**Background**

A rental firm hires out dock equipment to parcel depots and importers. Unloading floor-stacked cartons by hand injures people and is hard to staff. The firm wants a mobile robot arm that drives into a trailer, takes cartons off the stack and lays them on a conveyor that follows behind. Units change site every few weeks, work two shifts, get knocked by pallet trucks and are run by crews with little training.

**Goals**

- Unload 350 cartons an hour. Cartons weigh up to 30 kg and are up to 500 mm long, up to 400 mm deep and at least 250 mm high. They are stacked tight from the floor to 2.2 m, with only their front faces free.
- Reach both walls of a trailer 2.4 m wide inside from the middle.
- Drive at 0.8 m/s under an operator's control, correct its position sideways, climb 10% dock ramps and cross 15 mm lips.
- Keep hold of the carton through a stop or a mains failure.
- Let a crew change daily wear parts on site in 10 minutes with hand tools, and replace a dented side without opening the rest.

**Constraints**

- 100 units a year.
- Base within 1600 x 1200 mm; at most 1500 kg in all.
- Supply: three-phase 220 V, 32 A socket; rated power 3.3 kW.
- Dusty, damp docks: IP54.
- People can walk up to it: safety functions to ISO 13849-1, performance level d.
- The conveyor couples by an upright 25 mm pin, in a lug whose underside is 300 mm above the floor. Its bridge lies on the machine 825 mm above the floor, on five M8 bolts in one row across: 215 and 290 mm to each side of the middle, and 93 mm to the left.
- The maker is a machine builder with plate and machining shops. Its largest mill takes pieces up to 1.2 m long, and a crew of four assembles by hand with one hoist.

---

**One free face**

The cartons stand tight, so jaws have no gap to enter. I grip the front face by vacuum. At 0.3 bar a 56 mm cup pulls π/4 × 56² × 0.03 = 74 N. The hand carries sixty cups, five rows of twelve. A 500 mm carton that catches three rows of seven is pulled with 1.55 kN. At a friction of 0.5 that holds 0.78 kN against a weight of 294 N. Twelve zones with their own valves shut off the pairs of columns that miss the carton. The upper four rows share a zone, so above a low carton some cups stay open, and only the 2.5 mm orifice in each cup's screw limits their leak.

A tray slides 120 mm out, 81 mm of it past the cups, and bears the carton's weight near its front face. The cups then hold only the tilt, 294 N × 0.12 m = 35 N m. It can't help with the floor layer, because its pan reaches 55 mm below the tray's top. Those cartons hang on the cups alone: 294 N × 0.2 m = 59 N m of tilt, against about 130 N m from three rows. I accept that, and dirty board and the leak of open cups must be tested. At 180° a second, though, a carton 2.4 m from the waist pulls outward with 30 × π² × 2.4 = 710 N, which cuts the 130 N m to about 70. A stop at the waist's peak, 2450 N m on 360 kg m², also shoves any carton sideways with 30 × 6.8 × 2.4 = 490 N. The cups' friction then holds (1550 − 710) × 0.5 = 420 N, and the smooth tray adds little. So the controller holds the waist to what the cups carry twofold, in its starts and stops too. With a carton on the tray it allows 5 m/s² outward and 5 sideways at the carton's centre, 150 N each: friction then holds (1550 − 150) × 0.5 = 700 N, and 117 N m stand against the tilt of 35. At 2.4 m that is 83° a second, and a stop takes 0.7 s. A floor carton has only 130/59 = 2.2-fold even at rest, so there the limits are 1 m/s² outward, 37° a second, and 2 sideways, and the test of the leak must show more than 0.3 × (2/2.2 + 30/1550) = 0.28 bar at the cups. A 300 mm carton of 30 kg catches only four columns: 130 × 4/7 = 74 N m, 1.3-fold off the floor. That stays open, and needs a deeper vacuum or a support that fits under it. If the mains fail, the waist's brake may stop it harder; that grip is to be tested.

**Reaching the walls from a narrow base**

A gantry that covers 2.4 x 2.2 m can't live on a 1.2 m wide base, so I choose a jointed arm with six axes. Its upper arm is 840 mm long and its forearm 890 mm, offset by 215 mm. With the shoulder 75 mm off the waist axis, the wrist reaches 75 + 840 + √(890² + 215²) = 1831 mm. I set the waist 320 mm ahead of the base's middle. In the middle it would lose that much reach into the stack, and the rear edge is still only about 1.03 m behind the waist.

The shoulder decides the arm. At full reach the carton's centre is 2.33 m out: 294 N × 2.33 = 685 N m. With the arm's own weight I estimate 1900 N m. A 3 kW motor gives 12 N m × 201 × 0.8 = 1930 N m through a cycloidal reducer. That leaves 30 N m, and each kilogram at the wrist costs 17. So every casting from the elbow outward is aluminium, while turret and upper arm, near the shoulder, are cast iron.

The elbow needs about 840 N m by estimate, and its reducer is good for 860 at 5 rpm. The wrist's bending axis needs 294 × 0.575 + 18 × 9.81 × 0.25 = 213 N m. Its motor gives 3.2 × 39/21 × 52 × 0.72 = 222. The forearm's roll axis sees the same load with the wrist bent, and is rated at 230. The last axis has 60 N m, which lets a 30 kg carton sit 200 mm off centre. The waist only accelerates: about 360 kg m² against 2450 N m at the peak, so the 170° that its stops allow to each side take some 1.4 s, 2.8 s with a carton at full reach and 5.4 s with one off the floor. The wrist makes up the last 10° toward the conveyor.

A hose outside the forearm would snag on cartons. I therefore drive the wrist through hypoid gears, whose pinions pass beside a 57 mm bore. The 25 mm vacuum hose and the hand's cable run through it. At the waist they rise through a 64 mm tube in a hollow reducer, then loop beside the shoulder and climb the upper arm on two saddles. Crossed roller bearings carry the three wrist axes, since each takes tilt in a single ring.

**A base that corrects sideways and stands still**

Two driven wheels with castors could turn in the trailer but not shift sideways. Four steered, driven wheels can. Each has a 55 N m hub motor on a 160 mm tyre.

The frame is 20 mm plate: a floor plate, two long webs and a bulkhead, laser-cut and welded. Its weight is useful. With the arm out sideways, carton and hand pull 48 × 9.81 × 1.9 = 0.9 kN m over the wheels, and the arm perhaps half as much again. About 1100 kg of base holds 1100 × 9.81 × 0.39 = 4.2 kN m.

Each wheel module slides 8 mm on two poles with springs. The pair is preloaded to 3.5 kN, against an average wheel load of 3.2 to 3.4 kN, so a lightly loaded wheel stands hard on its stop. The outstretched arm can press a module in, and a carton 2.4 m out then sinks by up to 8 × 2.79/0.78 = 29 mm, which the controller must make up.

The frame is too long for the mill. So I mill a separate seat, 470 mm square, and bed it on the webs in chocking resin.

**Processes for a hundred a year**

The arm's links are sand-cast over cores, which gives hollow, stiff shapes from patterns; they need draft, and machining stock on their faces. Panels are laser-cut and folded, with no press tools. Covers with awkward shapes are sintered in nylon; the elbow motor's cover is moulded in ABS. The cups are the exception in number, 6000 a year, and are compression-moulded. The hand's neck is turned in one piece from hollow bar, because every carton bends it: about 170 N m on 60/52 mm gives 18 MPa, with no weld to crack. Fatigue at its fillets and cable hole is still to be worked out. Motors, reducers, hypoid sets, bearings, wheels, valves and controls are bought.

**What stays on when it stops**

On the 3.8 kWh battery alone the whole machine would run little over an hour at 3.3 kW, so the arm runs from the mains. The battery feeds wheels, blower and 24 V. If the mains fail, the blower keeps running, and the zone valves latch as they are.

The stop buttons, pendant, edges and rear scanner run on two channels to a safety controller. No rated scanner looks forward or sideways. By itself the base therefore only crawls at 0.05 m/s: 50 ms of reaction take 2.5 mm and the braking under 1 mm, of the 6 mm that the rubber edges can give. At 0.1 m/s a stop would take about 6 mm and leave nothing over. The slower crawl costs 8 s instead of 4 for each 400 mm. It goes faster only on the operator's enabling switch. The arm works by itself only while the rear scanner sees walls or fences on both sides. Both limits cost time at some sites.

**Building and mending**

The frame is welded and painted first. The wheel modules go up into it from below, and the heavy electrics are lowered onto the floor plate before the ledge plate covers them. Turret, waist reducer, foot and seat come as one lift. Bands, deck, arm and hand follow, and the skirts close the base. Each cup is held by one hollow screw with a 6 mm key. The vacuum filter lies behind a hatch with four screws.

**Against the brief**

- Carton of 30 kg, 400 mm deep: to be tested. By my estimates it is within continuous torque by only 2% at shoulder and elbow and 4% at the wrist, so the weights must be summed first. The shoulder's reducer holds 1950 N m at 5 rpm but only 1400 at 15, the elbow's 860 and 620, so long reaches must stay slow on average. The drives' life over two shifts isn't calculated yet. The grip on narrow 30 kg cartons off the floor stays open.
- Stack height: met on geometry. With the tray level with the bottom of the top carton the wrist is 2.01 m up, and the arm still reaches 1.50 m from the waist. On the floor the lowest cups sit about 100 mm up, and three rows just fit a 250 mm carton.
- Trailer walls: met on geometry; the outer cups reach the hand's edge, so the wrist needs 1.2 − 0.37 = 0.83 m to the side, of its 1.50 m. Bent past 120°, the hand meets the wrist, so the controller keeps that axis within 120°.
- 350 cartons an hour, 10.3 s each: to be tested. At full reach the swing out and back takes 2.8 + 1.4 = 4.2 s; off the floor it takes 5.4 + 1.4 = 6.8 s, which the upper layers may have to make up.
- Speed: met, 0.90 m/s. Sideways correction: met, as each wheel steers through 200°.
- Ramp: met by calculation, 1.4 kN needed for the slope alone and 2.75 kN there; the conveyor's pull is to be tested. Lips: 24 mm is free under the wheel carriers; crossing is to be tested.
- Carton kept through a stop or mains failure: met in the circuit; holding time, and the grip when the waist's brake alone stops it, to be tested.
- Wear parts in 10 minutes: to be tested. Dented side: met left and right, missed at the front. The outer panel takes ten screws and its leads. A welded rim on the deck frame would hold in the set-back band above it, so along each side the rim is a length of its own on five screws. With that off, six more free the band, and its rear fold comes out 0.5 mm ahead of the side panel. The front band is still shut in by the welded rim, which must be screwed on there too, and by the two corner lidars, whose screws lie under the deck cover and must be brought within reach from outside.
- Base: met, 1436 x 1076 mm over safety edges and the reset button's plug, without the mains plug.
- Mass: not shown. I plan 1200 kg, but I estimate the pieces at 1300 to 1400, perhaps only 7% under the limit; they must be added up before release.
- Supply: met, with a three-phase 32 A inlet and a transformer for 220 V. The 3.3 kW rating: to be tested. The charger alone can give 3 kW, so it must be throttled while the arm works.
- IP54: to be tested, once the gaps of 0.5 to 1 mm along the edges of skirts and bands have seals; the model has none. Performance level d: to be calculated for each safety function, then tested.
- Conveyor: met, with a 26 mm hole in a plate at 300 mm, and the deck at 825 mm with the five M8 threads.
- 100 a year: open until the crew's hours are planned and tested. The processes suit it, and the longest casting, at 1.04 m, fits the mill.

design.py (build123d, millimetres) builds the pieces and their assembly, and ends with product, the parts list, where each made piece names the folder of its shop programs. Part 1 of 7:

FILE: design.py
"""Truck-unloading mobile manipulator: a base on four steered wheels, a six-axis hollow-wrist arm and a suction hand."""

import math
from contextlib import contextmanager
from functools import cache

from build123d import *


X, Y, Z = Vector(1, 0, 0), Vector(0, 1, 0), Vector(0, 0, 1)
SIDES = (-1, 1)
PITCH = {3: 0.5, 4: 0.7, 5: 0.8, 6: 1, 8: 1.25, 10: 1.5, 12: 1.75, 16: 2}  # ISO metric coarse
CLEAR = {3: 3.4, 4: 4.5, 5: 5.5, 6: 6.6, 8: 9, 10: 11, 12: 13.5, 16: 17.5}
COUNTERBORE = {3: 6.5, 4: 8, 5: 9.5, 6: 11, 8: 14.5, 10: 17.5, 12: 20, 16: 30}
STOCK = 3  # left on castings for machining
TOOLING = 6.6  # holes by which large pieces are screwed to the mill's plate
SLIP = 0.06  # comes off a pilot's diameter
SHAFT_PLAY, RING_PRESS, RING_PLAY = 0.02, 0.02, 0.1  # a keyed shaft in its gear, a bearing in its seat, a bolted ring in its seat
CLINCH = {3: (4.2, 6.3, 1.5), 4: (5.4, 7.9, 2)}  # self-clinching nuts: hole, body, height
GREASE_PORT = 10  # M10 x 1, for taper plugs DIN 906


def facing(origin, normal):
    """A place on a face: +z points out of it, so holes and screw shanks run along -z."""
    return Plane(origin, x_dir=Y if abs(normal.X) > 0.5 else X, z_dir=normal).location


def circle_of(pcd, count, start=0):
    return [(pcd / 2 * math.cos(a), pcd / 2 * math.sin(a)) for a in (math.radians(start + 360 * k / count) for k in range(count))]


def corners_of(length, width, x=0, y=0):
    return [(x + a * length / 2, y + b * width / 2) for a in SIDES for b in SIDES]


def oblong(x0, x1, y0, y1, radius=0):
    return [(x0, y0, radius), (x1, y0, radius), (x1, y1, radius), (x0, y1, radius)]


def octagon(x0, x1, y0, y1, cut, radius=0):
    return [(x, y, radius) for x, y in ((x0 + cut, y0), (x1 - cut, y0), (x1, y0 + cut), (x1, y1 - cut), (x1 - cut, y1), (x0 + cut, y1), (x0, y1 - cut), (x0, y0 + cut))]


def on(place, points, z=0):
    return [place * Pos(x, y, z) for x, y in points]


def lifted(places, height):
    return [place * Pos(0, 0, height) for place in places]


HERE, FLIP = Location(), Rot(180, 0, 0)

# ---------------------------------------------------------------- axes and pose
J1_Y, J2_Z, FOOT_TO_J2 = -320, 990, 425
J2_OUT, UPPER_ARM, J4_OFFSET, FOREARM, FLANGE_X = 75, 840, 215, 890, 90
J1_POSE, J2_POSE = 28, -37
HOLLOW = 57  # bore through forearm and wrist

AT_J1 = Pos(0, J1_Y, J2_Z) * Rot(0, 0, J1_POSE - 90)  # link frames: x ahead, y toward the motors
AT_J2 = AT_J1 * Pos(J2_OUT, 0, 0) * Rot(0, J2_POSE, 0)
AT_J3 = AT_J2 * Pos(0, 0, UPPER_ARM) * Rot(0, -J2_POSE, 0)
AT_J4 = AT_J3 * Pos(0, 0, J4_OFFSET)
AT_J5 = AT_J4 * Pos(FOREARM, 0, 0)
AT_FOOT = Pos(0, J1_Y, J2_Z - FOOT_TO_J2)

# ---------------------------------------------------------------- arm: reducers, bearings and motors
ARM_FACE = -108  # the upper arm's two bolting faces
# Cycloidal reducers, measured from the output face: case from "gap" to "length", its flange from "flange_from" to "flange_to".
J1_REDUCER = dict(flange=250, body=210, carrier=170, bore=70, gap=7, length=73, flange_from=28, flange_to=50, pcd=232, bolts=8, bolt=12, out_pcd=130, out_bolts=8, out_bolt=12)
J2_REDUCER = dict(flange=236, body=190, carrier=150, bore=41, gap=5, length=95, flange_from=14, flange_to=23, pcd=214, bolts=16, bolt=8, out_pcd=84, out_bolts=12, out_bolt=12)
J3_REDUCER = dict(flange=164, body=132, carrier=110, bore=31, gap=8, length=88, flange_from=8, flange_to=49, pcd=148, bolts=20, bolt=6, out_pcd=66, out_bolts=10, out_bolt=10)
RECESS = 3  # each carrier sits so deep in its link
J1_RATIO, J2_RATIO, J3_RATIO, J4_HYPOID, J5_HYPOID, J6_HYPOID, J6_BEVEL = 36.75, 201, 171, 55, 52, 24, 2
# Servo motors, measured from the flange face.
LARGE_MOTOR = dict(square=130, chamfer=38, length=205, pilot=110, pcd=145, bolt=8, collar=32, collar_to=38, shaft=24, shaft_to=62, key=8, end_bolt=8, cap=35)
MIDDLE_MOTOR = dict(square=100, chamfer=30, length=175, pilot=95, pcd=115, bolt=8, collar=25, collar_to=20, shaft=19, shaft_to=45, key=6, end_bolt=6, cap=35)
SMALL_MOTOR = dict(square=58, length=125, pilot=30, pcd=44, bolt=4, collar=14, collar_to=16, shaft=10, shaft_to=28, key=3, end_bolt=4, cap=22)
LONG_MOTOR, WIDE_MOTOR = dict(SMALL_MOTOR, length=190), dict(SMALL_MOTOR, square=76)
MOTOR_FLANGE = 14
# Crossed roller bearings with bolt holes in both rings.
LARGE_BEARING = dict(bore=80, split=120, outside=165, width=22, inner_pcd=97, inner_bolt=8, inner_count=8, outer_pcd=147, outer_bolt=6, outer_angles=range(0, 360, 45))
J5_BEARING = dict(bore=52, split=112, outside=140, width=12, inner_pcd=66, inner_bolt=5, inner_count=16, outer_pcd=128, outer_bolt=5, outer_angles=range(-120, 121, 40))
J6_BEARING = dict(bore=61, split=80, outside=104, width=14, inner_pcd=70, inner_bolt=5, inner_count=8, outer_pcd=94, outer_bolt=4, outer_angles=range(0, 360, 45), spigot=84)
SPIGOT = 3  # the length of the pilots that centre J6
# Bearings of the hypoid pinions and the cross shaft: bore, outside, width. The needles run on the hardened shafts.
TAPER, THRUST, REAR_NEEDLE, FRONT_NEEDLE = (17, 40, 13.25), (20, 35, 10), (22, 30, 16), (17, 25, 20)  # 30203, 81104, NK 22/16, NK 17/20
NEEDLE_PRESS = 0.03  # comes off a needle bearing's seat, so that the ring holds in the warm aluminium
FRONT_SEAT, REAR_SEAT = (size[1] - NEEDLE_PRESS for size in (FRONT_NEEDLE, REAR_NEEDLE))
CUP_SHOULDER, SHIM = 34, 0.5

# ---------------------------------------------------------------- foot
FOOT_SQUARE, FOOT_SOLE, FOOT_BOLTS, FOOT_TOP, FOOT_ROOF, FOOT_WALL = 343, 22, 300, 135, 23, 11
FOOT_BACK, FOOT_WINDOW, FOOT_SOCKET_Z = 172, (180, 68), 74
FOOT_PLAN = [(0, 0, 140), (100, 157, 20), (-100, 157, 20)]
FOOT_CROWN = [(0, 0, 106), (98, 155, 19), (-98, 155, 19)]
FOOT_SCREWS = on(Pos(0, 0, FOOT_SOLE - 2), corners_of(FOOT_BOLTS, FOOT_BOLTS))
FOOT_TOOLING, FOOT_ROOF_TOOLING = on(Pos(0, 0, FOOT_SOLE), corners_of(310, 100)), on(Pos(0, 0, FOOT_TOP + RECESS), circle_of(152, 8)[3:] + [(-38, 130), (38, 130), (76, 0)])
FOOT_DOWELS, FOOT_SLOT = [(side * 155, -100) for side in SIDES], (14, 12 + SLIP)  # one pin places the foot, the other clocks it in a slot
FOOT_BACK_FACE = facing((0, FOOT_BACK, FOOT_SOCKET_Z), Y)
FOOT_PLATE, FOOT_PLATE_HOLES = 4, corners_of(202, 50)
FOOT_SOCKETS, SOCKET_WINDOW, SOCKET_HOLES = {"power": -70, "signal": 0, "hand": 70}, (35, 60), corners_of(32, 83)  # rectangular connectors, size 10 B, 57 over their levers
J1_RANGE, J1_STOP, STOP_SLEEVE, J1_DOG = 170, Pos(0, 150, FOOT_TOP + RECESS), (24, 24), 10  # a dog under the turret meets a sleeve on the foot
J1_CARRIER_BOLTS = circle_of(J1_REDUCER["out_pcd"], J1_REDUCER["out_bolts"], 22.5)

# ---------------------------------------------------------------- turret
J1_SEAT = FOOT_TOP - FOOT_TO_J2 + J1_REDUCER["flange_to"]  # the turret's underside
J1_MODULE, J1_WHEEL_TEETH, J1_PINION_TEETH, J1_MOTOR_ANGLE, J1_MOTOR_Z = 2, 90, 25, 124, -150
J1_CENTRES = J1_MODULE * (J1_WHEEL_TEETH + J1_PINION_TEETH) / 2
J1_MOTOR = Pos(*circle_of(2 * J1_CENTRES, 1, J1_MOTOR_ANGLE)[0], J1_MOTOR_Z)
J1_MOTOR_PAD, J1_GEAR_Z, J1_GEAR_WIDTH = (-82, 66, -66, 82), J1_MOTOR_Z - LARGE_MOTOR["shaft_to"], 22
J1_CASE_START = J1_MOTOR_ANGLE + 22.5
J2_OUTPUT = facing((J2_OUT, ARM_FACE - RECESS, 0), Y)
J2_SEAT = ARM_FACE - RECESS + J2_REDUCER["flange_to"]
J2_MOTOR = facing((J2_OUT, 30, 0), Y)
TURRET_SIDE = [(170, -172, 31), (J2_OUT, 0, 127), (-55, 110, 25), (-55, -172, 31)]  # circles x, z, radius
TURRET_BACK, HOOD_FOOT, HOOD_SLOPE, HOOD_WALL = 6, 44, 0.68, 14
SLAB_ROWS = [(-105, -68, 74), (-60, -116, 150), (0, -136, 196), (116, -133, 192), (172, -131, 14)]  # y, rear x, front x
SLAB_BOTTOM, SLAB_TOP, TURRET_SKIRT = -194, -142, 131
TURRET_POCKETS = [[(-56, 46, 15), (-12, 96, 9), (-56, 87, 15)], [(-57, -38, 14), (-57, -64, 14), (-30, -69, 10)]]
TURRET_CHAMBER = [(x, y, 9) for x, y in ((-62, -76), (118, -76), (118, -28), (165, -28), (165, -7), (48, -7), (48, -48), (-62, -48))]
TUNNEL, TUNNEL_BEND, GEAR_ROOM, GEAR_ROOF, PINION_ROOM = 64, 75, 96, -186, 63
TUBE_SEAL, TUBE_SEAL_Z = (68, 80, 8), -176  # shuts the gear room against the cable tunnel
TURRET_WAIST = [(x, y, 8) for x, y in ((-71, -108), (77, -108), (100, -94), (199, -94), (205, -42), (205, 0), (202, 125), (178, 125), (16, 175), (-134, 175), (-139, 0), (-119, -61))]
COVER_Z, COVER_SLEEVE, COVER_FLOAT, FELT, REST_POSTS, REST_POST = -163, (10, 7), 4, (10, 2), [(-60, -215), (100, -215)], (30, 8)
CLEAT, CLEAT_SCREWS = (120, 15, 30), [(-28, 0), (28, 0)]
CLEAT_FACE = facing((-58, SLAB_ROWS[-1][0], COVER_Z - CLEAT[1] / 2), Y)
COVER_PINS = on(Pos(CLEAT_FACE.position.X, CLEAT_FACE.position.Y + 19, COVER_Z), [(-48, 0), (48, 0)])
MAST_Z, MAST_X = 130, -55
HOOD_HOLES = [facing((204, y, z), X) for y, z in ((26, -9), (60, -63))]
J1_TOOLING = [Pos(*circle_of(J1_REDUCER["pcd"], 8, J1_CASE_START)[k], J1_SEAT) * FLIP for k in (1, 6)]  # they run on from threads of the cases
J2_TOOLING = [facing((J2_OUT + x, J2_SEAT, z), -Y) for x, z in circle_of(J2_REDUCER["pcd"], 16)[4::3]]
MAST_SCREWS = [Pos(MAST_X, y, MAST_Z) for y in (-50, -8)]
J1_GREASE = [Pos(50, 62, SLAB_TOP - 1.6), facing((-83, -61, -132), -X)]  # inlet, and outlet at the top of the gear room
J2_GREASE = on(facing((J2_OUT, TURRET_BACK, 0), Y), [(78, 0), (0, -78)])

# ---------------------------------------------------------------- upper arm: radii at J2 and J3, then the front and rear edges as x, z
ARM_WIDEST = [(117, 80), (55, 146), (13, 252), (-12, 364), (-21, 485), (-15, 587), (8, 672), (-118, 764), (-185, 603), (-204, 495), (-207, 391), (-201, 285), (-170, 152)]
ARM_SHOULDER = [(114, 76), (47, 146), (-4, 245), (-35, 364), (-43, 485), (-33, 587), (-5, 676), (-113, 764), (-178, 603), (-197, 495), (-200, 391), (-194, 285), (-163, 152)]
ARM_RIDGE = [(28, 29), (-44, 104), (-96, 205), (-131, 325), (-137, 445), (-119, 557), (-80, 668), (-76, 764), (-150, 590), (-172, 480), (-174, 380), (-167, 275), (-122, 128)]
ARM_INNER_Y, ARM_PARTING, ARM_SHOULDER_Y, ARM_RIDGE_Y, ARM_WALL, ARM_PAD = -112, -125, -156, -200, 9, 28
ARM_DRAIN = [(6, -62, 7), (50, -76, 5), (22, -38, 5)]
SADDLE_Y, SADDLE_SCREWS, SADDLE_OUT, SADDLE_TIES, TEE_X = -204, 84, 32, 18, -20
SADDLES = [facing((x, SADDLE_Y, z), -Y) * Rot(0, 0, turn) for x, z, turn in ((-100, 708, 62), (-102, 98, 122))]
SADDLE_HOLES = [place for saddle in SADDLES for place in on(saddle, circle_of(SADDLE_SCREWS, 2))]
ARM_TOOLING, ARM_CORE_HOLE = SADDLE_HOLES[1:3], 40  # a core hole lies in line with each
ARM_CORE_HOLES = [(place.position.X, place.position.Z) for place in ARM_TOOLING]

# ---------------------------------------------------------------- elbow
J3_OUTPUT = facing((0, ARM_FACE - RECESS, 0), Y)
J3_SEAT = ARM_FACE - RECESS + J3_REDUCER["flange_to"]
J3_MOTOR = facing((0, 12, 0), Y)
ELBOW_SIDE = [(0, 0, 102), (85, -50, 54), (185, -22, 48), (236, 105, 48), (245, 200, 32), (168, 200, 34), (104, 130, -28), (-72, 72, 30)]
ELBOW_BEVEL = [10, 14, 27, 22, 10, 5, 5, 10]  # how far each circle draws in toward the upper arm
ELBOW_BACK, ELBOW_TOP, ELBOW_RECESS = 50, 98, [(0, 0, 77), (71, 55, 20), (-67, 56, 21)]
ELBOW_ROOM = [(112, -52, 38), (185, -22, 36), (236, 85, 30), (130, 60, 26)]
ELBOW_WINDOW = [(196, -44, 46), (290, -70, 30), (330, 66, 30), (256, 66, 32)]
BARREL_REAR, BARREL_FRONT, BARREL_R, BARREL_ROOM, J4_BEARING_X = 135, 282, 98, 85, 278
RIDGE_ROWS = [(-96, 141, 196, 196, 224), (-62, 139, 246, 104, 284), (0, 137, 249, 100, 335), (55, 139, 247, 121.5, 332), (74, 140, 245, 123, 313), (140, 146, 238, 231, 257)]  # y, x from, x to, z from, z to
J4_SLANT, J4_PINION_X, J4_HYPOID_OFFSET, J4_CASE_FROM, J4_CASE_HIGH = 31, 197, 36, 108, 32
J4_DRIVE = Pos(J4_PINION_X, 0, J4_OFFSET) * Rot(-90 - J4_SLANT, 0, 0) * Pos(0, -J4_HYPOID_OFFSET, J4_CASE_FROM + J4_CASE_HIGH) * Rot(0, 0, 90)
J4_CASE_SCREWS = corners_of(88, 54, x=22)
ELBOW_TOOLING = on(facing((J4_BEARING_X, 0, J4_OFFSET), X), circle_of(LARGE_BEARING["outer_pcd"], 4, 67.5))  # shut by the J4 bearing
J4_COVER_SCREWS = on(facing((BARREL_REAR, 0, J4_OFFSET), -X), circle_of(183, 6, 30))
ELBOW_TOP_SCREWS = [Pos(x, -28, ELBOW_TOP) for x in (-62, 8)]
ELBOW_PANEL = facing((200, 0, 0), X)
ELBOW_PANEL_SCREWS = [(16, 14), (16, 44)]
J3_STOP = facing((120, J3_SEAT, 22), -Y)
J3_RANGE, BUFFER, LUG = (-190, 80), (26, 17), 15
J3_STOP_BOLT, J3_STOP_WASHER, J3_STOP_WALL, BUFFER_STRETCH = 12, (24, 2.5, 13), 20, 0.4  # the buffer is a sleeve on a screw's head, and a boss behind the wall takes the thread
LUG_AT = circle_of(2 * math.hypot(J3_STOP.position.X, J3_STOP.position.Z), 1, 203.2)[0]  # on the upper arm; the buffer meets it at the end of J3's range
ELBOW_HOLES = [facing((x, J3_SEAT - STOCK, z), -Y) for x, z in ((189, 50), (172, 32), (100, 78))] + [facing((30, J3_SEAT, 85), -Y)]
J3_SPARE_STOP, ELBOW_FOOT = facing((125, J3_SEAT, -8), -Y), facing((85, 0, -111), -Z)
J3_COVER = [(ELBOW_BACK, [(0, 0, 82), (86, 30, 21), (80, 80, 28), (-60, 52, 26)]), (150, [(0, 0, 76), (84, 32, 19), (78, 78, 26), (-40, 40, 26)]),
            (200, [(0, 0, 64), (80, 36, 19), (74, 74, 26), (-26, 30, 28)]), (228, [(0, 0, 52), (60, 34, 18), (60, 60, 20), (-16, 20, 29)])]  # y, circles
J3_COVER_WALL, J3_COVER_EAR, J3_COVER_EARS = 3, 7, [(-63, -63), (63, -63), (-50, 87)]
J3_COVER_SCREWS = [facing((x, ELBOW_BACK, z), Y) for x, z in J3_COVER_EARS]
ELBOW_CABLE_HOLE = facing((140, ELBOW_BACK, 20), Y)
J3_GREASE, J4_GREASE = on(J3_MOTOR, [(side * 66, -56) for side in SIDES], STOCK), circle_of(128, 2, 90)

# ---------------------------------------------------------------- forearm
FOREARM_ROOT, FOREARM_END, FOREARM_SIDE, FOREARM_NECK, MOTOR_PLATE = 300, 635, -72, 58, 10
FOREARM_SECTION = [(0, -16, 56), (0, 16, 56), (-72, 67, 3), (-72, -67, 3)]  # circles y, z, radius
FOREARM_HEEL = [(0, -3, 54), (0, 3, 54), (-72, 48, 3), (-72, -48, 3)]
FOREARM_ROOM = [(0, -16, 47), (0, 16, 47), (-106, 56, 4), (-106, -56, 4)]
FOREARM_COVER_SCREWS = [facing((x, FOREARM_SIDE, side * 65.5), -Y) for x in (392, 494, 600) for side in SIDES]
WRIST_BOLTS = [(y, side * z) for y, z in ((-22, 60), (16, 58.5)) for side in SIDES]  # outside the head, where a key reaches them
WRIST_DOWELS, WRIST_DOWEL, WRIST_PLATE_SCREWS = [(0, side * 44) for side in SIDES], (8, 28), [(42, 0), (-98, 0)]

# ---------------------------------------------------------------- wrist
WRIST_REAR = FOREARM_END + MOTOR_PLATE - FOREARM
WRIST_NOSE, WRIST_INNER, WRIST_PARTING, WRIST_OUTER, WRIST_BOLT_SEAT, SCALLOP = -146, -54, -65, -100, -215, 22
WRIST_SECTION = [(10, -14, 45), (10, 14, 45), (3, 25, 45), (-65, 53, 18.5), (-87, 27, 20), (-87, -27, 20), (-65, -53, 18.5), (3, -25, 45)]
WRIST_WAIST = [(12, -13, 38), (12, 13, 38), (2, 22, 38), (-65, 44, 18), (-84.5, 25, 19), (-84.5, -25, 19), (-65, -44, 18), (2, -22, 38)]
WRIST_SIDE = [(0, 0, 80), (-50, 6, 73), (-150, 30, 28), (-150, -30, 28), (-50, -6, 73)]
WRIST_CHEEK = [(0, 0, 78), (-50, 4, 72), (-142, 8, 27), (-142, -8, 27), (-50, -4, 72)]
WRIST_GRIP, GRIP_HIGH = [(0, 0, 68), (-50, 0, 68)], 6  # a boss by which the vise holds the raw casting; it is milled off
WRIST_GEAR_ROOM, PINION_Y, PINION_Z, WRIST_MOTOR_ANGLE = 118, -80.5, 24, 13
WRIST_COVER_SCREWS = on(facing((0, WRIST_OUTER, 0), -Y), circle_of(138, 6, 0)[:3] + circle_of(138, 6, 0)[4:] + [(-112, 0)])
WRIST_O_RING, O_GROOVE = (121, 2.5), (3.2, 1.9)  # bore and cord; the groove's width and depth
WRIST_GREASE, HEAD_GREASE = ([facing((x, y, side * z), side * Z) for side in SIDES] for x, y, z in ((-10, -84, 78.5), (32, 0, 52)))  # fill and drain
SPUR_MODULE, SPUR_PINION_TEETH, SPUR_WHEEL_TEETH, SPUR_POCKET = 1, 21, 39, 24
SPUR_CENTRES = SPUR_MODULE * (SPUR_PINION_TEETH + SPUR_WHEEL_TEETH) / 2
# Along a hypoid pinion, from the face of its motor plate. The spur wheel's hub bears on the first bearing.
NUT_Z, WHEEL_Z, HUB_Z, PINION_KEY_Z = -7, -17, -19, -13.5
J4_CONE_Z, CARTRIDGE, CARTRIDGE_FLANGE, J4_DOWELS, J4_DOWEL = -59, 46, (54, 4), [(0, -33), (0, 33)], (5, 16)
THRUST_PLATE, THRUST_SEAT, THRUST_ROOM, THRUST_WAY, PINION_WAY, PINION_MOUTH = 12, 3, THRUST[1] + 0.2, THRUST[0] + 1.5, 26, 21
THRUST_FLOOR, REAR_NEEDLE_Z, FRONT_NEEDLE_Z = HUB_Z - THRUST[2] + THRUST_SEAT - THRUST_PLATE, -73, -185
THRUST_SCREWS = [(PINION_Y, 0), (-60, 0), (-69, -49), (-69, 49)]
J5_DRIVE, J6_DRIVE = (facing((WRIST_REAR, PINION_Y, side * PINION_Z), -X) * Rot(0, 0, -side * WRIST_MOTOR_ANGLE) for side in (1, -1))
WRIST_MOTORS = [(p.Y, p.Z) for p in ((drive * Pos(SPUR_CENTRES, 0, 0)).position for drive in (J5_DRIVE, J6_DRIVE))]
WRIST_POCKET = [(*WRIST_MOTORS[1], 15), (*WRIST_MOTORS[0], 15), (*THRUST_SCREWS[3], 8.5), (PINION_Y, PINION_Z, 21.5), (-99.5, 0, -8.5), (PINION_Y, -PINION_Z, 21.5), (*THRUST_SCREWS[2], 8.5)]
MOTOR_WAY_R = SMALL_MOTOR["square"] / 2 + 1
MOTOR_WAY = (-115, WRIST_MOTORS[0][0] + MOTOR_WAY_R, -WRIST_MOTORS[0][1] - MOTOR_WAY_R, WRIST_MOTORS[0][1] + MOTOR_WAY_R)
J5_FACE = facing((0, WRIST_INNER, 0), Y)
HEAD_R, HEAD_REAR, HEAD_FRONT, HEAD_HUB, HEAD_ROOM, HEAD_FLOOR = 52, 8, 64, 40, J6_BEARING["spigot"], 15
J6_SEAL, LINER_BORE, BEVEL_WAY = (55, 63, 5), 50, 44
J6_FACE = facing((HEAD_FRONT, 0, 0), X)
TOOL_BOLTS, TOOL_PIN = circle_of(86, 8), circle_of(86, 1, 112.5)  # tool flange: 100 across, eight M6 and a 5 mm pin

# ---------------------------------------------------------------- what the arm carries
MAST_BEAM, MAST_POST, MAST_Y, MAST_PLATE = (60, 40, -66, 118), (60, 120, 114), 39, 4  # box sections with 3 mm walls
MAST_FOOT = Pos(MAST_X, 0, MAST_Z + MAST_BEAM[1] + MAST_PLATE)
MAST_BOLTS, MAST_CLIP = [(side * 18, y) for side in SIDES for y in (-33, 105)], [(24, 131)]
MAST_TOP = MAST_FOOT.position.Z + MAST_POST[2]
MAST_FRONT = facing((MAST_X + MAST_POST[0] / 2, 0, 0), X)
MAST_FRONT_SCREWS, MAST_SOCKET = on(MAST_FRONT, [(14, 207), (54, 207)]), MAST_FRONT * Pos(5, 267, 0)
LIDAR_HOLES, LIDAR_PLATE, LIDAR_PLATE_HOLES = corners_of(36, 48), 5, corners_of(40, 78)
MAST_FACES = [facing((MAST_X, MAST_Y + side * MAST_POST[1] / 2, MAST_TOP - 44), side * Y) for side in SIDES]
BRACKET_WALL, BRACKET_HIGH, BRACKET_SHEET = -112, 72, 3
JUNCTION = facing((BRACKET_WALL, -33, ELBOW_TOP + 37), -X)
JUNCTION_HOLES, JUNCTION_GLAND = [(0, -22), (0, 22)], facing((42, 0, 24), X)
ELBOW_SOCKET, SPARE_SOCKET, SMALL_SOCKET = ELBOW_PANEL * Pos(-12, -10, 2), ELBOW_PANEL * Pos(18, -18, 2), 12
CLAMP_TIES, CLAMP_Z, CLAMP_TIE = (232, 258), 64, [(-24, 0), (-20, 10.5), (-10, 15), (5, 15.5), (8.5, 10)]
CLAMP_SLOTS = [(x, CLAMP_Z + side * CLAMP_TIE[3][1]) for x in CLAMP_TIES for side in SIDES]

# ---------------------------------------------------------------- hand, in the wrist's frame
HAND_WIDTH, HAND_BOTTOM, HAND_TOP = 732, -48, 238
VALVE_PLATE_X, VALVE_PLATE, MANIFOLD_X, MANIFOLD_FRONT, MANIFOLD_FLOOR = 302, 4, 306, 339, 5
CUP_COLUMNS, CUP_ROWS, CUP_PITCH_Y, CUP_PITCH_Z = 12, 5, 63, 58
CUPS = [((i - (CUP_COLUMNS - 1) / 2) * CUP_PITCH_Y, (HAND_TOP + HAND_BOTTOM) / 2 + (k - (CUP_ROWS - 1) / 2) * CUP_PITCH_Z) for i in range(CUP_COLUMNS) for k in range(CUP_ROWS)]
CUP_D, CUP_WAIST, CUP_LIP, CUP_WALL = 56, 38, 36, 1.4
CUP_HUB, CUP_HUB_HIGH, CUP_GRIP, STEM_SHOULDER, STEM_HEAD = 30, 6, 5.4, 12, (26, 2.6)  # each stem's head clamps its cup's hub on the manifold
HAND_REAR, HAND_FRONT = facing((VALVE_PLATE_X, 0, 0), -X) * Rot(0, 0, 180), facing((MANIFOLD_FRONT, 0, 0), X)
# Twelve vacuum zones, each two cups wide: the bottom row, and the four rows above it. The gallery between them feeds their valves
ZONE_WALLS, ZONE_MIDDLES, ZONE_R = [(14, 123.5), (128.5, 249.5), (254.5, 358)], [(2 * k + 1) * CUP_PITCH_Y for k in range(3)], 13.5
LOW_ZONE, HIGH_ZONE, BETWEEN_ROWS = (-40, -12), (30, 230), [CUPS[k][1] + CUP_PITCH_Z / 2 for k in (1, 2, 3)]
LANDS = [[], [(BETWEEN_ROWS[1], 4.5)], [(z, 4.5) for z in BETWEEN_ROWS[::2]], [(BETWEEN_ROWS[0], 10.5), (BETWEEN_ROWS[1], 5)]]  # where each wall widens round a screw, and by how much


def high_zone(k):
    (a, b), middle, (low, high) = ZONE_WALLS[k], ZONE_MIDDLES[k], HIGH_ZONE
    wall = lambda y, inward, lands: [point for z, by in lands for point in ((y, z - 13, 6.5), (y + inward * by, z - 7, 3), (y + inward * by, z + 7, 3), (y, z + 13, 6.5))]
    under_valve = [(middle - 20, low, 6.5), (middle - 15, 46, 4), (middle + 15, 46, 4), (middle + 20, low, 6.5)]
    return [(a, low, ZONE_R), *under_valve, (b, low, ZONE_R), *wall(b, -1, LANDS[k + 1]), (b, high, ZONE_R), (a, high, ZONE_R), *wall(a, 1, LANDS[k])[::-1]]


ZONES = [[(side * y, z, r) for y, z, r in zone][::side] for side in SIDES for k in range(3) for zone in (oblong(*ZONE_WALLS[k], *LOW_ZONE, ZONE_R), high_zone(k))]
GALLERY, INLET, INLET_ROOM, INLET_THREAD, VALVE_PORTS = oblong(-330, 330, 11, 24, 6.4), (0, 8), 30, 20, 36
VALVES = [(side * y, z) for side in SIDES for middle, shift in zip(ZONE_MIDDLES, (30, 30, -30)) for y, z in ((middle + shift, -1), (middle, 35))]
VALVE_HOLES, VALVE_HIGH = [(-9, -5), (9, 5)], 22
VALVE_SCREWS = [(y + a, z + b) for y, z in VALVES for a, b in VALVE_HOLES]
MANIFOLD_SCREWS = ([(side * y, z) for side in SIDES for y in (126, 252, 360) for z in (HAND_BOTTOM + 6, HAND_TOP - 6)] + [(side * y, 0) for side in SIDES for y in (126, 252, 340)]
                   + [(y, BETWEEN_ROWS[1]) for y in (-360, -126, 0, 126, 360)] + [(0, HAND_TOP - 6)])
GASKET, GASKET_ROOM, BOSS = 2, 1.4, {3: 5.5, 4: 7.5, 8: 14}  # the valve plate is screwed down hard on bosses, which set the foam's squeeze at 30%
NECK_BOLTS, NECK_D, NECK_BORE, NECK_FLANGE = circle_of(80, 4), 60, 52, 10
NECK_ROOT, NECK_HEAD, NECK_FILLET = 100, 96, 3  # its two flanges
HOOD_X, HOOD_SHEET, HOOD_BLEND, HOOD_SCREWS = 272.5, 1.5, 9, [(side * 252, z) for side in SIDES for z in BETWEEN_ROWS[::2]]
VALVE_BOARD, VALVE_BOARD_AT, VALVE_BOARD_HOLES, STAND_OFF = (130, 70), (150, 165), corners_of(120, 60), 5.4
VALVE_BOARD_PLUGS = {"supply": (-51, 13), "pusher": (-51, -4.5), "valves": [(9 * k - 49.5, -29) for k in range(12)]}
BOARD_COVER, BOARD_COVER_HIGH, BOARD_COVER_WALL, BOARD_LEADS = (-96, 72, -60, 42), 24, 4, {"supply": 7, "pusher": 5, "valves": 3}  # about the board's middle
TRAY_TOP, TRAY_SHEET, TRAY_HALF, TRAY_REAR, TRAY_FRONT, TRAY_STROKE = -62, 3, 348.5, 146, 336, 120
RAIL_Z, RAIL_FROM, RAIL_LENGTH, CARRIAGE_X = -78, TRAY_REAR, 180, 296  # 15 mm miniature profile rail
RAIL_HOLES, CARRIAGE_HOLES = [(x, 0) for x in range(-80, 81, 40)], corners_of(25, 25)
RAILS = [facing((RAIL_FROM + RAIL_LENGTH / 2, side * TRAY_HALF, RAIL_Z), side * Y) for side in SIDES]
CHEEK, CHEEK_HOLES = 5, [(x, z) for x in (316, 330) for z in (0, BETWEEN_ROWS[0])]
RAIL_SHIM = 1.5  # laminated, and peeled to suit the folded tray; it keeps the screws off the floors of the carriage's threads
CHEEK_COVER, CHEEK_COVER_SCREWS = 1.5, [(x, RAIL_Z + side * 10) for x in (206, 222, 242, 258) for side in SIDES]
WEAR_PADS, WEAR_PAD, WEAR_PAD_HOLES = [facing((322.5, side * 150, HAND_BOTTOM), -Z) for side in SIDES], (28, 70, 13.5), [(0, -15), (0, 15)]
PAN_HALF, PAN_BOTTOM, PAN_REAR, PAN_FRONT, PAN_SHEET = 228, -117, 112, 330, 2
PAN_STUDS = on(Pos(0, 0, TRAY_TOP) * FLIP, corners_of(120, 2 * PAN_HALF + 32, x=240))
PAN_FACE = facing((PAN_FRONT, 0, -101), X)
PAN_SCREWS = on(PAN_FACE, [(side * y, 0) for side in SIDES for y in (125, 156, 210)]) + on(Pos(0, 0, PAN_BOTTOM) * FLIP, corners_of(160, 400, x=225))
PAN_WINDOWS = on(PAN_FACE, [(side * y, 0) for side in SIDES for y in (172, 194)])
PUSHER, PUSHER_HOLES, HANGER = facing((FLANGE_X + NECK_FLANGE + 4, 0, -81), X), [(-9, -6), (9, -6)], 4

# ---------------------------------------------------------------- base
WIDTH, LENGTH, CLEARANCE, PLATE, LEDGE_Z, DECK_Z = 1060, 1400, 80, 20, 525, 825
FLOOR_Z, LEDGE, DECK_FRAME, DECK_COVER, SHEET = CLEARANCE + PLATE, 8, 10, 3, 2
FRAME_Z = DECK_Z - DECK_COVER - DECK_FRAME
SKIRT_X, SKIRT_Y, FRONT_R, REAR_R = WIDTH / 2 - 4, LENGTH / 2 - 4, 46, 24
FRONT_SEAM, REAR_SEAM, RIM_SEAM, TOWER_Y, RIM_HIGH, RIM_SHEET = -521, 575, -535, 410, 45, 4
BAND_X, BAND_Y, BAND_BEVEL, BAND_CHANNEL = 470, -655, (383, -530), (101, 80, 28)
BEVEL_ANGLE = math.degrees(math.atan2(BAND_BEVEL[1] - 1 - BAND_Y - SHEET / 2, BAND_X - SHEET / 2 - BAND_BEVEL[0]))
NICHE_Y, NICHE_Z, NICHE_X = -141, (565, 710), -262
WEB_X, WEB_END, BULKHEAD_Y, HITCH_Z, HITCH_WALL_Y = 200, 682, -60, 300, 566  # frame
LEDGE_SCREWS = [(side * (WEB_X + PLATE / 2), y) for side in SIDES for y in (-620, -20, 300, 620)]
SAFETY_EDGE, FLOOR_GROMMET, WALL_GROMMETS = 12, Pos(490, 40, FLOOR_Z), [facing((x, HITCH_WALL_Y + SHEET, 260), Y) for x in (90, 120)]
SEAT_HALF, SEAT_PLATE, SEAT_THICK, TURRET_HOLE = 235, 45, 40, 510
SEAT_BOLTS = [(side * (WEB_X + PLATE / 2), y) for side in SIDES for y in (-200, -70, 70, 200)]
POST, POST_THICK, POST_PITCH = 60, 12, 30
POST_X = SKIRT_X - SHEET - POST_THICK
SKIRT_SCREW_Z, BAND_SCREW_Z, BAND_LAP = (126, 323, 480), (540, 795), 30
SIDE_CLEAT_Y, FRONT_CLEAT_X = 17, 268
PANEL_CLEATS = [place for side in SIDES for place in (Pos(side * (POST_X + POST_THICK / 2), SIDE_CLEAT_Y, FLOOR_Z), Pos(side * FRONT_CLEAT_X, SHEET + POST_THICK / 2 - SKIRT_Y, FLOOR_Z) * Rot(0, 0, 90))]
SKIRT_POSTS = [Pos(side * (POST_X + POST_THICK / 2), y, FLOOR_Z) for y in (FRONT_SEAM, REAR_SEAM) for side in SIDES]
BAND_POST_Y, BAND_POST_X = (-100, 340), 160
DECK_POSTS = ([Pos(side * (BAND_X - SHEET - POST_THICK / 2), y, LEDGE_Z) for y in BAND_POST_Y for side in SIDES]
              + [Pos(side * BAND_POST_X, BAND_Y + SHEET + POST_THICK / 2, LEDGE_Z) * Rot(0, 0, 90) for side in SIDES]
              + [Pos(side * (POST_X + POST_THICK / 2), REAR_SEAM, LEDGE_Z) for side in SIDES])
DECK_SEAM = -20
FRONT_COVER_HOLES, REAR_COVER_HOLES = [(40, -640), (400, -580), (490, -320), (490, -50), (40, -45)], [(side * 490, y) for side in SIDES for y in (20, 380, 660)]
DECK_BOLTS = [(x, 545) for x in (-290, -215, 93, 215, 290)]  # for the conveyor's bridge
DECK_PLATE, DECK_PLATE_SCREWS, TIP_HOLE = oblong(-488, -311, 545, 645, 6), corners_of(157, 80, -399.5, 595), 12  # blanks the seat of an option
FRONT_FACE, REAR_FACE = facing((0, -SKIRT_Y, 0), -Y), facing((0, SKIRT_Y, 0), Y) * Rot(0, 0, 180)
FAN, FAN_GRILLE, FAN_HOLES = FRONT_FACE * Pos(0, 392, 0), 124, corners_of(105, 105)  # 120 mm fan
REAR_FAN, SCANNER_SLOT = REAR_FACE * Pos(400, 680, 0), oblong(-190, 190, 152, 172, 6)
WORK_LAMP, WORK_LAMP_LENS, WORK_LAMP_HOLES = FRONT_FACE * Pos(131, 474, 0), (126, 56), [(-74, 0), (74, 0)]
CAMERA, INLET_AT, INLET_HOLES = FRONT_FACE * Pos(-153, 459, 0), REAR_FACE * Pos(-300, 660, 0), corners_of(60, 60)
LAMP_Z, LAMP_HIGH, LAMP_LENS, FRONT_LAMP, REAR_LAMP = 107, 31, 4, 92, 56
STOP_Y, STOP_Z, FLAP_Z, POCKET, POCKET_DEEP, POCKET_FLOOR, POCKET_HOLES, FLAP_HOLES = 490, 735, 610, 92, 33, 5, corners_of(100, 100), [(0, -54), (0, 54)]
ISOLATORS, ISOLATOR_BODY = {"Mains isolator": REAR_FACE * Pos(-430, 660, 0), "Battery isolator": REAR_FACE * Pos(-175, 735, 0)}, (70, 65)  # width, depth
RESET_SOCKET = REAR_FACE * Pos(-430, 765, 0)  # for the reset button at the conveyor's far end
FRONT_STOP = facing((275, BAND_Y, 668), -Y)
SIDE_FACES = [facing((side * SKIRT_X, 0, 0), side * X) * Rot(0, 0, 90 - 90 * side) for side in SIDES]
SIDE_STOPS, FLAPS = ([face * Pos(side * STOP_Y, z, 0) for side, face in zip(SIDES, SIDE_FACES)] for z in (STOP_Z, FLAP_Z))
CORNER_LIDARS = [Pos(side * 460, -640, FRAME_Z) * Rot(0, 0, 90) * FLIP for side in SIDES]
BAND_GROMMETS, BEVEL_SCREWS = ([Pos(side * BAND_BEVEL[0], BAND_Y + SHEET / 2, z) * Rot(0, 0, side * BEVEL_ANGLE) * facing((side * run, -SHEET / 2, 0), -Y) for side in SIDES for run in runs]
                               for z, runs in ((796, [120]), (747, [70, 120])))  # the screws hold cable clips, which are left out
NICHE_GROMMETS = {name: facing((-330, NICHE_Y, z), -Y) for name, z in (("Niche grommet", 560), ("Band grommet", 780))}
GROMMETS = {"Band grommet": (14, 6.5, SHEET), "Niche grommet": (30, 9.5, SHEET), "Elbow grommet": (40, 30, 10), "Web grommet": (70, 60, PLATE), "Neck grommet": (16, 11, 5.5),
            "Plate grommet": (20, 10, PLATE), "Motor grommet": (84, 73, PLATE)}  # hole, bore, wall
WEB_HOLES = [(side * 450, 320) for side in SIDES]
LEDGE_WAY, LEDGE_WAYS = (140, 80, 20), [(-360, -50), (360, -50), (100, 455)]  # cable ways: width, length, corner
SIDE_VENT, REAR_VENT, MAT = (266, 443, 164, 146), (100, 680, 406, 180), 8  # filter mats: middle, width, height
# Earth: a stud in each panel that carries electrics, and its screw in the ledge plate; the last screw is the inlet's.
EARTH_STUDS = {"front": FRONT_FACE * Pos(300, 470, 0), "rear": REAR_FACE * Pos(-170, 565, 0), **{side: face * Pos(side * 434, 565, 0) for side, face in zip(SIDES, SIDE_FACES)}}
EARTH_SCREWS = {"front": Pos(300, -620, LEDGE_Z - LEDGE) * FLIP, "rear": Pos(170, 660, LEDGE_Z), **{side: Pos(side * 480, 460, LEDGE_Z) for side in SIDES}, "inlet": Pos(250, 660, LEDGE_Z)}
FRONT_LIDAR, LIDAR_HAT_HOLES, LIDAR_WINDOW, LIDAR_DOME = Pos(0, -648, 487), [(-58, 0), (58, 0)], 64, 44
COWL, COWL_THICK, COWL_HOLES, BAND_NOTCH = Pos(0, FRONT_LIDAR.position.Y, LEDGE_Z), 3, [(side * x, y) for side in SIDES for x, y in ((28, -32), (52, 34))], (36, 33)  # the notch's half width and height
CRADLE, CRADLE_HOLES, PENDANT_SLOPE = Pos(-365, -480, LEDGE_Z), [(-50, -28), (50, -28)], 15
CRADLE_RIDGE = CRADLE * Pos(0, 0, 96) * Rot(-PENDANT_SLOPE, 0, 0)
CRADLE_LENGTH, CRADLE_SHEET, CRADLE_TAB, PENDANT_HALF = 225, 4, 14, 90
PENDANT_LEAD, HANK, HANK_HALF, HANK_TURNS = 9, Pos(-366, -310, LEDGE_Z), (90, 155), 6  # the pendant's lead is stowed flat under the cradle

# Bought units: place, then width, length and height. Each stands on two flanges, with four M6 screws.
UNITS = {
    "Battery": (Pos(-365, 0, FLOOR_Z), 250, 500, 230),
    "Vacuum blower": (Pos(365, -170, FLOOR_Z), 240, 280, 300),
    "Safety scanner": (Pos(0, 640, FLOOR_Z) * Rot(0, 0, 90), 100, 100, 80),
    "Transformer": (Pos(0, 150, FLOOR_Z), 340, 260, 190),
    "Charger": (Pos(0, -220, FLOOR_Z), 260, 200, 140),
    "Front amplifier": (Pos(0, -500, FLOOR_Z), 240, 150, 70),
    "Rear amplifier": (Pos(0, 460, FLOOR_Z), 240, 150, 70),
    "Arm controller": (Pos(-200, 220, LEDGE_Z), 400, 330, 230),
    "Vision computer": (Pos(230, 130, LEDGE_Z), 260, 200, 90),
    "Vacuum filter": (Pos(360, -260, LEDGE_Z), 170, 150, 170),
}
FILTER_PORTS = [facing((x, 84, 130), Y) for x in (5, -25)]  # to the blower, and from the hand
HATCH, HATCH_WAY, HATCH_LAP = facing((BAND_X, UNITS["Vacuum filter"][0].position.Y, 645), X), (210, 210), (24, 12)  # the filter lies with its lid toward this hatch
HATCH_HOLES = corners_of(HATCH_WAY[0] + HATCH_LAP[0], 150)
DIN_RAIL, DIN_RAIL_LENGTH, DIN_RAIL_HOLES = Pos(-30, 560, LEDGE_Z), 800, [(x, 0) for x in (-385, -130, 130, 385)]  # EN 60715, 35 x 7.5
RAIL_DEVICES = {"Breaker": ([340], 72, 85, 72), "Fuse holder": ([285, -310], 18, 80, 64), "Contactor": ([245, 195], 45, 80, 95), "DC contactor": ([130, 50], 65, 100, 90), "Safety controller": ([-40], 90, 100, 115),
                "Circuit protector": ([-115], 45, 100, 110), "Converter": ([-190], 86, 125, 128), "Network switch": ([-266], 50, 115, 90), "Blower breaker": ([-347], 36, 85, 72)}
EXHAUST = UNITS["Vacuum blower"][0] * Pos(0, 80, 0)  # the blower's hot air leaves through the floor
INLET_BLOCK, PIPE_THREAD, PIPE_PITCH, PIPE_LENGTH = 285, 33.25, 2.309, 14  # G1
BLOWER_PORTS = {name: Pos(0, y, INLET_BLOCK) for name, y in (("Relief valve", 45), ("Check valve", 105))}

# ---------------------------------------------------------------- wheel modules, about the steering axis with +x toward the wheel motor
TRACK, WHEELBASE, HEADING = 780, 1060, 54
TYRE, TYRE_WIDTH, RIM = 160, 56, 130
AXLE = facing((0, 0, TYRE / 2), X)
CARRIER_X, CARRIER_HALF, WHEEL_MOTOR, WHEEL_MOTOR_HOLES, HUB_BOLTS = 32, 56, 96, corners_of(86, 86), circle_of(56, 6)
FORK_Z, FORK_HEAD, FORK_BORE, CABLE_NOTCH = 180, (130, 14), 50, (20, 14)  # the wheel's cable runs over the tyre and up the steering axis
STEER_MODULE, STEER_TEETH, STEER_PINION_TEETH, STEER_GEAR_Z, STEER_GEAR = 2.5, 80, 20, FORK_Z + FORK_HEAD[1], 20
STEER_CENTRES = STEER_MODULE * (STEER_TEETH + STEER_PINION_TEETH) / 2
STEER_AT, STEER_MOTOR_HOLES = circle_of(2 * STEER_CENTRES, 1, 225)[0], circle_of(100, 4, 45)
MODULE_Z, MODULE_PLATE = STEER_GEAR_Z + STEER_GEAR + LARGE_BEARING["width"], 16
POLES, POLE, POLE_PLAY, POLE_COLLAR, POLE_SPIGOT, POLE_BOLT, POLE_THREAD, SUSPENSION = [(0, -112), (0, 112)], 30, 0.06, 40, 25, 12, 37, 8
SPRING_WIRE, SPRING_D, SPRING_FITTED, SPRING_FREE, SPRING_COILS = 9, 62, 74, 90, 4
SPRING_Z = MODULE_Z + MODULE_PLATE
BUSH, BUSH_LENGTH, BUSH_SEAT, STOP_WASHER = 34, 30, 33, 6  # ISO 3547 wrapped bushes, one in each end of a guide tube
TUBE, TUBE_LENGTH, TUBE_BELOW, TUBE_FLANGE, TUBE_BOLTS = 42, 165, 6, (76, 10), circle_of(60, 4, 45)
BRIDGE_Z = SPRING_Z + SPRING_FITTED
TUBE_Z = BRIDGE_Z - TUBE_BELOW
POLE_TOP = TUBE_Z + TUBE_LENGTH  # the springs hold each module on this stop up to 3.5 kN; a step or the outstretched arm presses it in
HOUSING, HOUSING_CORNER, CABLE_COIL = (120, -162, 150), 28, 38  # the wheel housing's outer wall and its two ends
CORNERS = {"front right": (-1, -1), "front left": (1, -1), "rear right": (-1, 1), "rear left": (1, 1)}


# ================================================================ sketches and features that many pieces share
def outline(corners, plane=Plane.XY):
    """A face through corners (x, y) or (x, y, radius)."""
    ends = []
    for before, corner, after in zip([corners[-1], *corners], corners, [*corners[1:], corners[0]]):
        at, radius = Vector(*corner[:2]), corner[2] if len(corner) > 2 else 0
        back, ahead = ((Vector(*other[:2]) - at).normalized() for other in (before, after))
        half = math.acos(max(-1, min(1, back.dot(ahead)))) / 2
        reach = radius / math.tan(half) if radius else 0
        ends.append((at + back * reach, at + (back + ahead).normalized() * (radius / math.sin(half) - radius) if radius else None, at + ahead * reach))
    edges = []
    for (start, middle, end), following in zip(ends, [*ends[1:], ends[0]]):
        if middle is not None:
            edges.append(Edge.make_three_point_arc(start, middle, end))
        if (following[0] - end).length > 1e-6:
            edges.append(Edge.make_line(end, following[0]))
    return plane * Face(Wire(edges))

def belt(circles, plane=Plane.XY):
    """The face that a belt encloses when it runs anticlockwise round circles (x, y, radius); a negative radius is a hollow."""
    following = [*circles[1:], circles[0]]
    ways = [math.atan2(b[1] - a[1], b[0] - a[0]) + math.asin((a[2] - b[2]) / math.dist(a[:2], b[:2])) for a, b in zip(circles, following)]
    touch = lambda c, way: (c[0] + c[2] * math.sin(way), c[1] - c[2] * math.cos(way))
    edges = []
    for circle, after, arrive, leave in zip(circles, following, [ways[-1], *ways], ways):
        sweep = (leave - arrive) % math.tau - (math.tau if circle[2] < 0 else 0)
        edges += [Edge.make_three_point_arc(*(touch(circle, arrive + sweep * f) for f in (0, 0.5, 1))), Edge.make_line(touch(circle, leave), touch(after, leave))]
    return plane * Face(Wire(edges))


def inset(circles, by):
    return [(x, y, r - d) for (x, y, r), d in zip(circles, by if isinstance(by, list) else [by] * len(circles))]


def side_at(y):
    return Plane.XZ.offset(-y)


def across_at(x):
    return Plane.YZ.offset(x)


def level_at(z):
    return Plane.XY.offset(z)


def lofted(levels, draw=belt, plane=side_at):
    """A cast body through levels (height, outline's numbers, blend): straight between levels, each crease blended over so many millimetres."""
    def mix(a, b, f):
        return a[0] + (b[0] - a[0]) * f, [tuple(u + (v - u) * f for u, v in zip(p, q)) for p, q in zip(a[1], b[1])]

    def toward(a, b):
        far = math.hypot(a[0] - b[0], max(abs(u - v) for p, q in zip(a[1], b[1]) for u, v in zip(p, q)))
        return mix(a, b, min(a[2] / far, 0.48))

    bands, last = [], levels[0]
    for before, level, after in zip(levels, levels[1:], levels[2:]):
        start, end = toward(level, before), toward(level, after)
        bands += [[last, start], [start, mix(mix(start, level, 0.5), mix(level, end, 0.5), 0.5), end]]
        last = end
    bands = [band for band in bands + [[last, levels[-1]]] if abs(band[0][0] - band[-1][0]) > 1e-6]
    section = lambda level: draw(level[1], plane(level[0]))
    faces = [face for band in bands for face in Shell.make_loft([section(level).outer_wire() for level in band], ruled=len(band) == 2).faces()]
    body = Solid(Shell([section(bands[0][0]), *faces, section(bands[-1][-1])]))
    return body.fix()


def turned(profile, place=HERE, mode=Mode.ADD):
    """Revolves a profile of (radius, height) about the z axis of a place."""
    plane = Plane(place)
    revolve(outline(profile, Plane(plane.origin, x_dir=plane.x_dir, z_dir=-plane.y_dir)), Axis(plane.origin, plane.z_dir), mode=mode)


def stepped(*steps, bore=0):
    """The profile of steps (diameter, from, to) round a bore."""
    return [(bore / 2, steps[0][1]), *((d / 2, z) for d, *ends in steps for z in ends), (bore / 2, steps[-1][2])]


def eased(profile, size=0.5):
    """The profile with its square outside corners chamfered."""
    points = [Vector(*p) for p in profile]
    sense = sum(a.X * b.Y - b.X * a.Y for a, b in zip(points, [*points[1:], points[0]]))
    result = []
    for before, at, after in zip([points[-1], *points], points, [*points[1:], points[0]]):
        back, ahead = before - at, after - at
        square = at.X > 0 and abs(back.dot(ahead)) < 1e-6 and ahead.cross(back).Z * sense > 0 and min(back.length, ahead.length) > 2.2 * size
        result += [at + back.normalized() * size, at + ahead.normalized() * size] if square else [at]
    return [(p.X, p.Y) for p in result]


def repeat(profile, places, mode=Mode.SUBTRACT):
    with Locations(*places):
        add(Solid.revolve(outline(profile, Plane.XZ), 360, Axis.Z), mode=mode)


def holes(places, d, depth, above=0):
    repeat(stepped((d, -depth, above)), places)


def tapped(places, m, depth):
    """Blind threads, with the tap drill running on three pitches to its point."""
    core, floor = (m - PITCH[m]) / 2, -depth - 3 * PITCH[m]
    repeat([(0, floor - core * math.tan(math.radians(20))), (core, floor), (core, -depth), (m / 2, -depth), (m / 2, 0), (0, 0)], places)


def dowel_holes(places, d, depth):
    """Reamed blind; the drill runs on to its point."""
    core, floor = d / 2 - 0.15, -depth - 2
    repeat([(0, floor - core * math.tan(math.radians(20))), (core, floor), (core, -depth), (d / 2, -depth), (d / 2, 0), (0, 0)], places)


def counterbored(places, m, grip, above):
    """Screw holes; each place is the seat of a head."""
    repeat(stepped((CLEAR[m], -grip, 0), (COUNTERBORE[m], 0, above)), places)


def countersunk(places, m, depth):
    repeat([(0, -depth), (CLEAR[m] / 2, -depth), (CLEAR[m] / 2, CLEAR[m] / 2 - 1.12 * m), (1.12 * m, 0), (0, 0)], places)


def seat(place, d, depth, above=0, lead=0.5):
    """A bored seat with a lead-in."""
    repeat([(0, -depth), (d / 2, -depth), (d / 2, -lead), (d / 2 + lead, 0), *([(d / 2 + lead, above)] if above else []), (0, above)], [place])


def block(x0, x1, y0, y1, z0, z1, radius=0, mode=Mode.ADD, place=HERE):
    extrude(place * outline(oblong(x0, x1, y0, y1, radius), level_at(z0)), z1 - z0, dir=Plane(place).z_dir, mode=mode)


def machined(place, size=600, height=STOCK + 5):
    """Takes off all that stands above a face, within a square."""
    block(-size / 2, size / 2, -size / 2, size / 2, 0, height, mode=Mode.SUBTRACT, place=place)


def drafted(radius, start, end):
    """The profile of a cast boss or core print, narrowing from start to end."""
    return [(0, start), (radius, start), (radius - 0.04 * abs(end - start), end), (0, end)]


def lying(profile, place, pull=Y):
    """A round cast boss whose axis lies in the parting, so that its ends fall away to both sides."""
    axis, r = Plane(place).z_dir, max(point[0] for point in profile) + 1
    start, end, fall = profile[0][1], profile[-1][1], 0.026 * r
    roof = outline([(0, start), (r, start + fall), (r, end - fall), (0, end), (-r, end - fall), (-r, start + fall)], Plane(place.position - pull.cross(axis) * r, x_dir=pull, z_dir=pull.cross(axis)))
    longer = [(point[0], point[1] + (point[1] == end) - (point[1] == start), *point[2:]) for point in profile]
    add(place * Solid.revolve(outline(longer, Plane.XZ), 360, Axis.Z) & Solid.extrude(roof, pull.cross(axis) * 2 * r))


def bolt_circle(unit, start=0):
    return circle_of(unit["pcd"], unit.get("bolts", 4), start if "bolts" in unit else 45)


def carrier_circle(reducer):
    return circle_of(reducer["out_pcd"], reducer["out_bolts"])


def inner_circle(bearing):
    return circle_of(bearing["inner_pcd"], bearing["inner_count"], 180 / bearing["inner_count"])


def outer_circle(bearing):
    return [circle_of(bearing["outer_pcd"], 1, angle)[0] for angle in bearing["outer_angles"]]


# ================================================================ arm castings: the body as moulded, its core, and the machining
@cache
def foot_body():
    sole = [(x, y, 24) for x, y in circle_of((FOOT_SQUARE - 48) * math.sqrt(2), 4, 45)]
    crown = FOOT_TOP + RECESS + STOCK
    with BuildPart() as body:
        add(lofted([(-STOCK, sole, 0), (FOOT_SOLE, inset(sole, 1), 3), (FOOT_SOLE, inset(sole, 9), 0)], plane=level_at))
        add(lofted([(-STOCK, inset(FOOT_PLAN, [-2, -0.6, -0.6]), 0), (FOOT_SOLE - 2, FOOT_PLAN, 0), (crown, FOOT_CROWN, 4), (crown, inset(FOOT_CROWN, 10), 0)], plane=level_at))
    return body.part


@cache
def foot_core():
    roof = FOOT_TOP - FOOT_ROOF - STOCK
    mouth = inset(FOOT_PLAN, FOOT_WALL + 2)
    under = [(0, 0, 100), *inset(FOOT_CROWN, FOOT_WALL)[1:]]
    with BuildPart() as core:
        add(lofted([(-30, inset(mouth, 1), 0), (-STOCK, mouth, 0), (FOOT_SOLE, inset(mouth, 1), 0), (roof, under, 3), (roof, inset(under, 7), 0)], plane=level_at))
        turned(drafted(38, roof - 5, FOOT_TOP + 30))
    return core.part


def make_foot():
    """Sunk into the base."""
    with BuildPart() as foot:
        add(foot_body())
        add(foot_core(), mode=Mode.SUBTRACT)
        machined(FLIP)
        machined(Pos(0, 0, FOOT_TOP + RECESS))
        seat(Pos(0, 0, FOOT_TOP + RECESS), J1_REDUCER["carrier"], RECESS)
        counterbored(on(Pos(0, 0, FOOT_TOP - FOOT_ROOF) * FLIP, J1_CARRIER_BOLTS), J1_REDUCER["out_bolt"], FOOT_ROOF, 8)
        counterbored(FOOT_SCREWS, 16, FOOT_SOLE, 8)
        holes(on(Pos(0, 0, FOOT_SOLE), FOOT_DOWELS[:1]), 12, FOOT_SOLE, 1)
        with BuildSketch(), Locations(FOOT_DOWELS[1]):
            SlotOverall(*FOOT_SLOT)
        extrude(amount=FOOT_SOLE + 1, mode=Mode.SUBTRACT)
        holes(FOOT_TOOLING + FOOT_ROOF_TOOLING, TOOLING, FOOT_ROOF + 9, 1)
        holes([J1_STOP], 12, FOOT_ROOF + 9)
        block(-134, 134, -49, 49, 0, 10, mode=Mode.SUBTRACT, place=FOOT_BACK_FACE)
        block(-FOOT_WINDOW[0] / 2, FOOT_WINDOW[0] / 2, -FOOT_WINDOW[1] / 2, FOOT_WINDOW[1] / 2, -16, 0, 10, Mode.SUBTRACT, FOOT_BACK_FACE)
        holes(on(FOOT_BACK_FACE, FOOT_PLATE_HOLES), 5, FOOT_WALL + 3)
    return foot.part


def turret_skirt():
    """The ring round the J1 reducer, bevelled where the upper arm passes when it leans right back."""
    with BuildPart() as skirt:
        lying([(0, J1_SEAT - STOCK - 2.5), (TURRET_SKIRT, J1_SEAT - STOCK - 2.5), (TURRET_SKIRT, SLAB_BOTTOM + 10, 3), (40, SLAB_BOTTOM + 18), (0, SLAB_BOTTOM + 18)], HERE)
        bevel = [(TURRET_SKIRT + 2, SLAB_BOTTOM - 26), (TURRET_SKIRT + 2, SLAB_BOTTOM + 20), (TURRET_SKIRT - 32, SLAB_BOTTOM + 20)]
        revolve(Rot(0, 0, 230) * outline(bevel, Plane.XZ), Axis.Z, 46, mode=Mode.SUBTRACT)
    return skirt.part
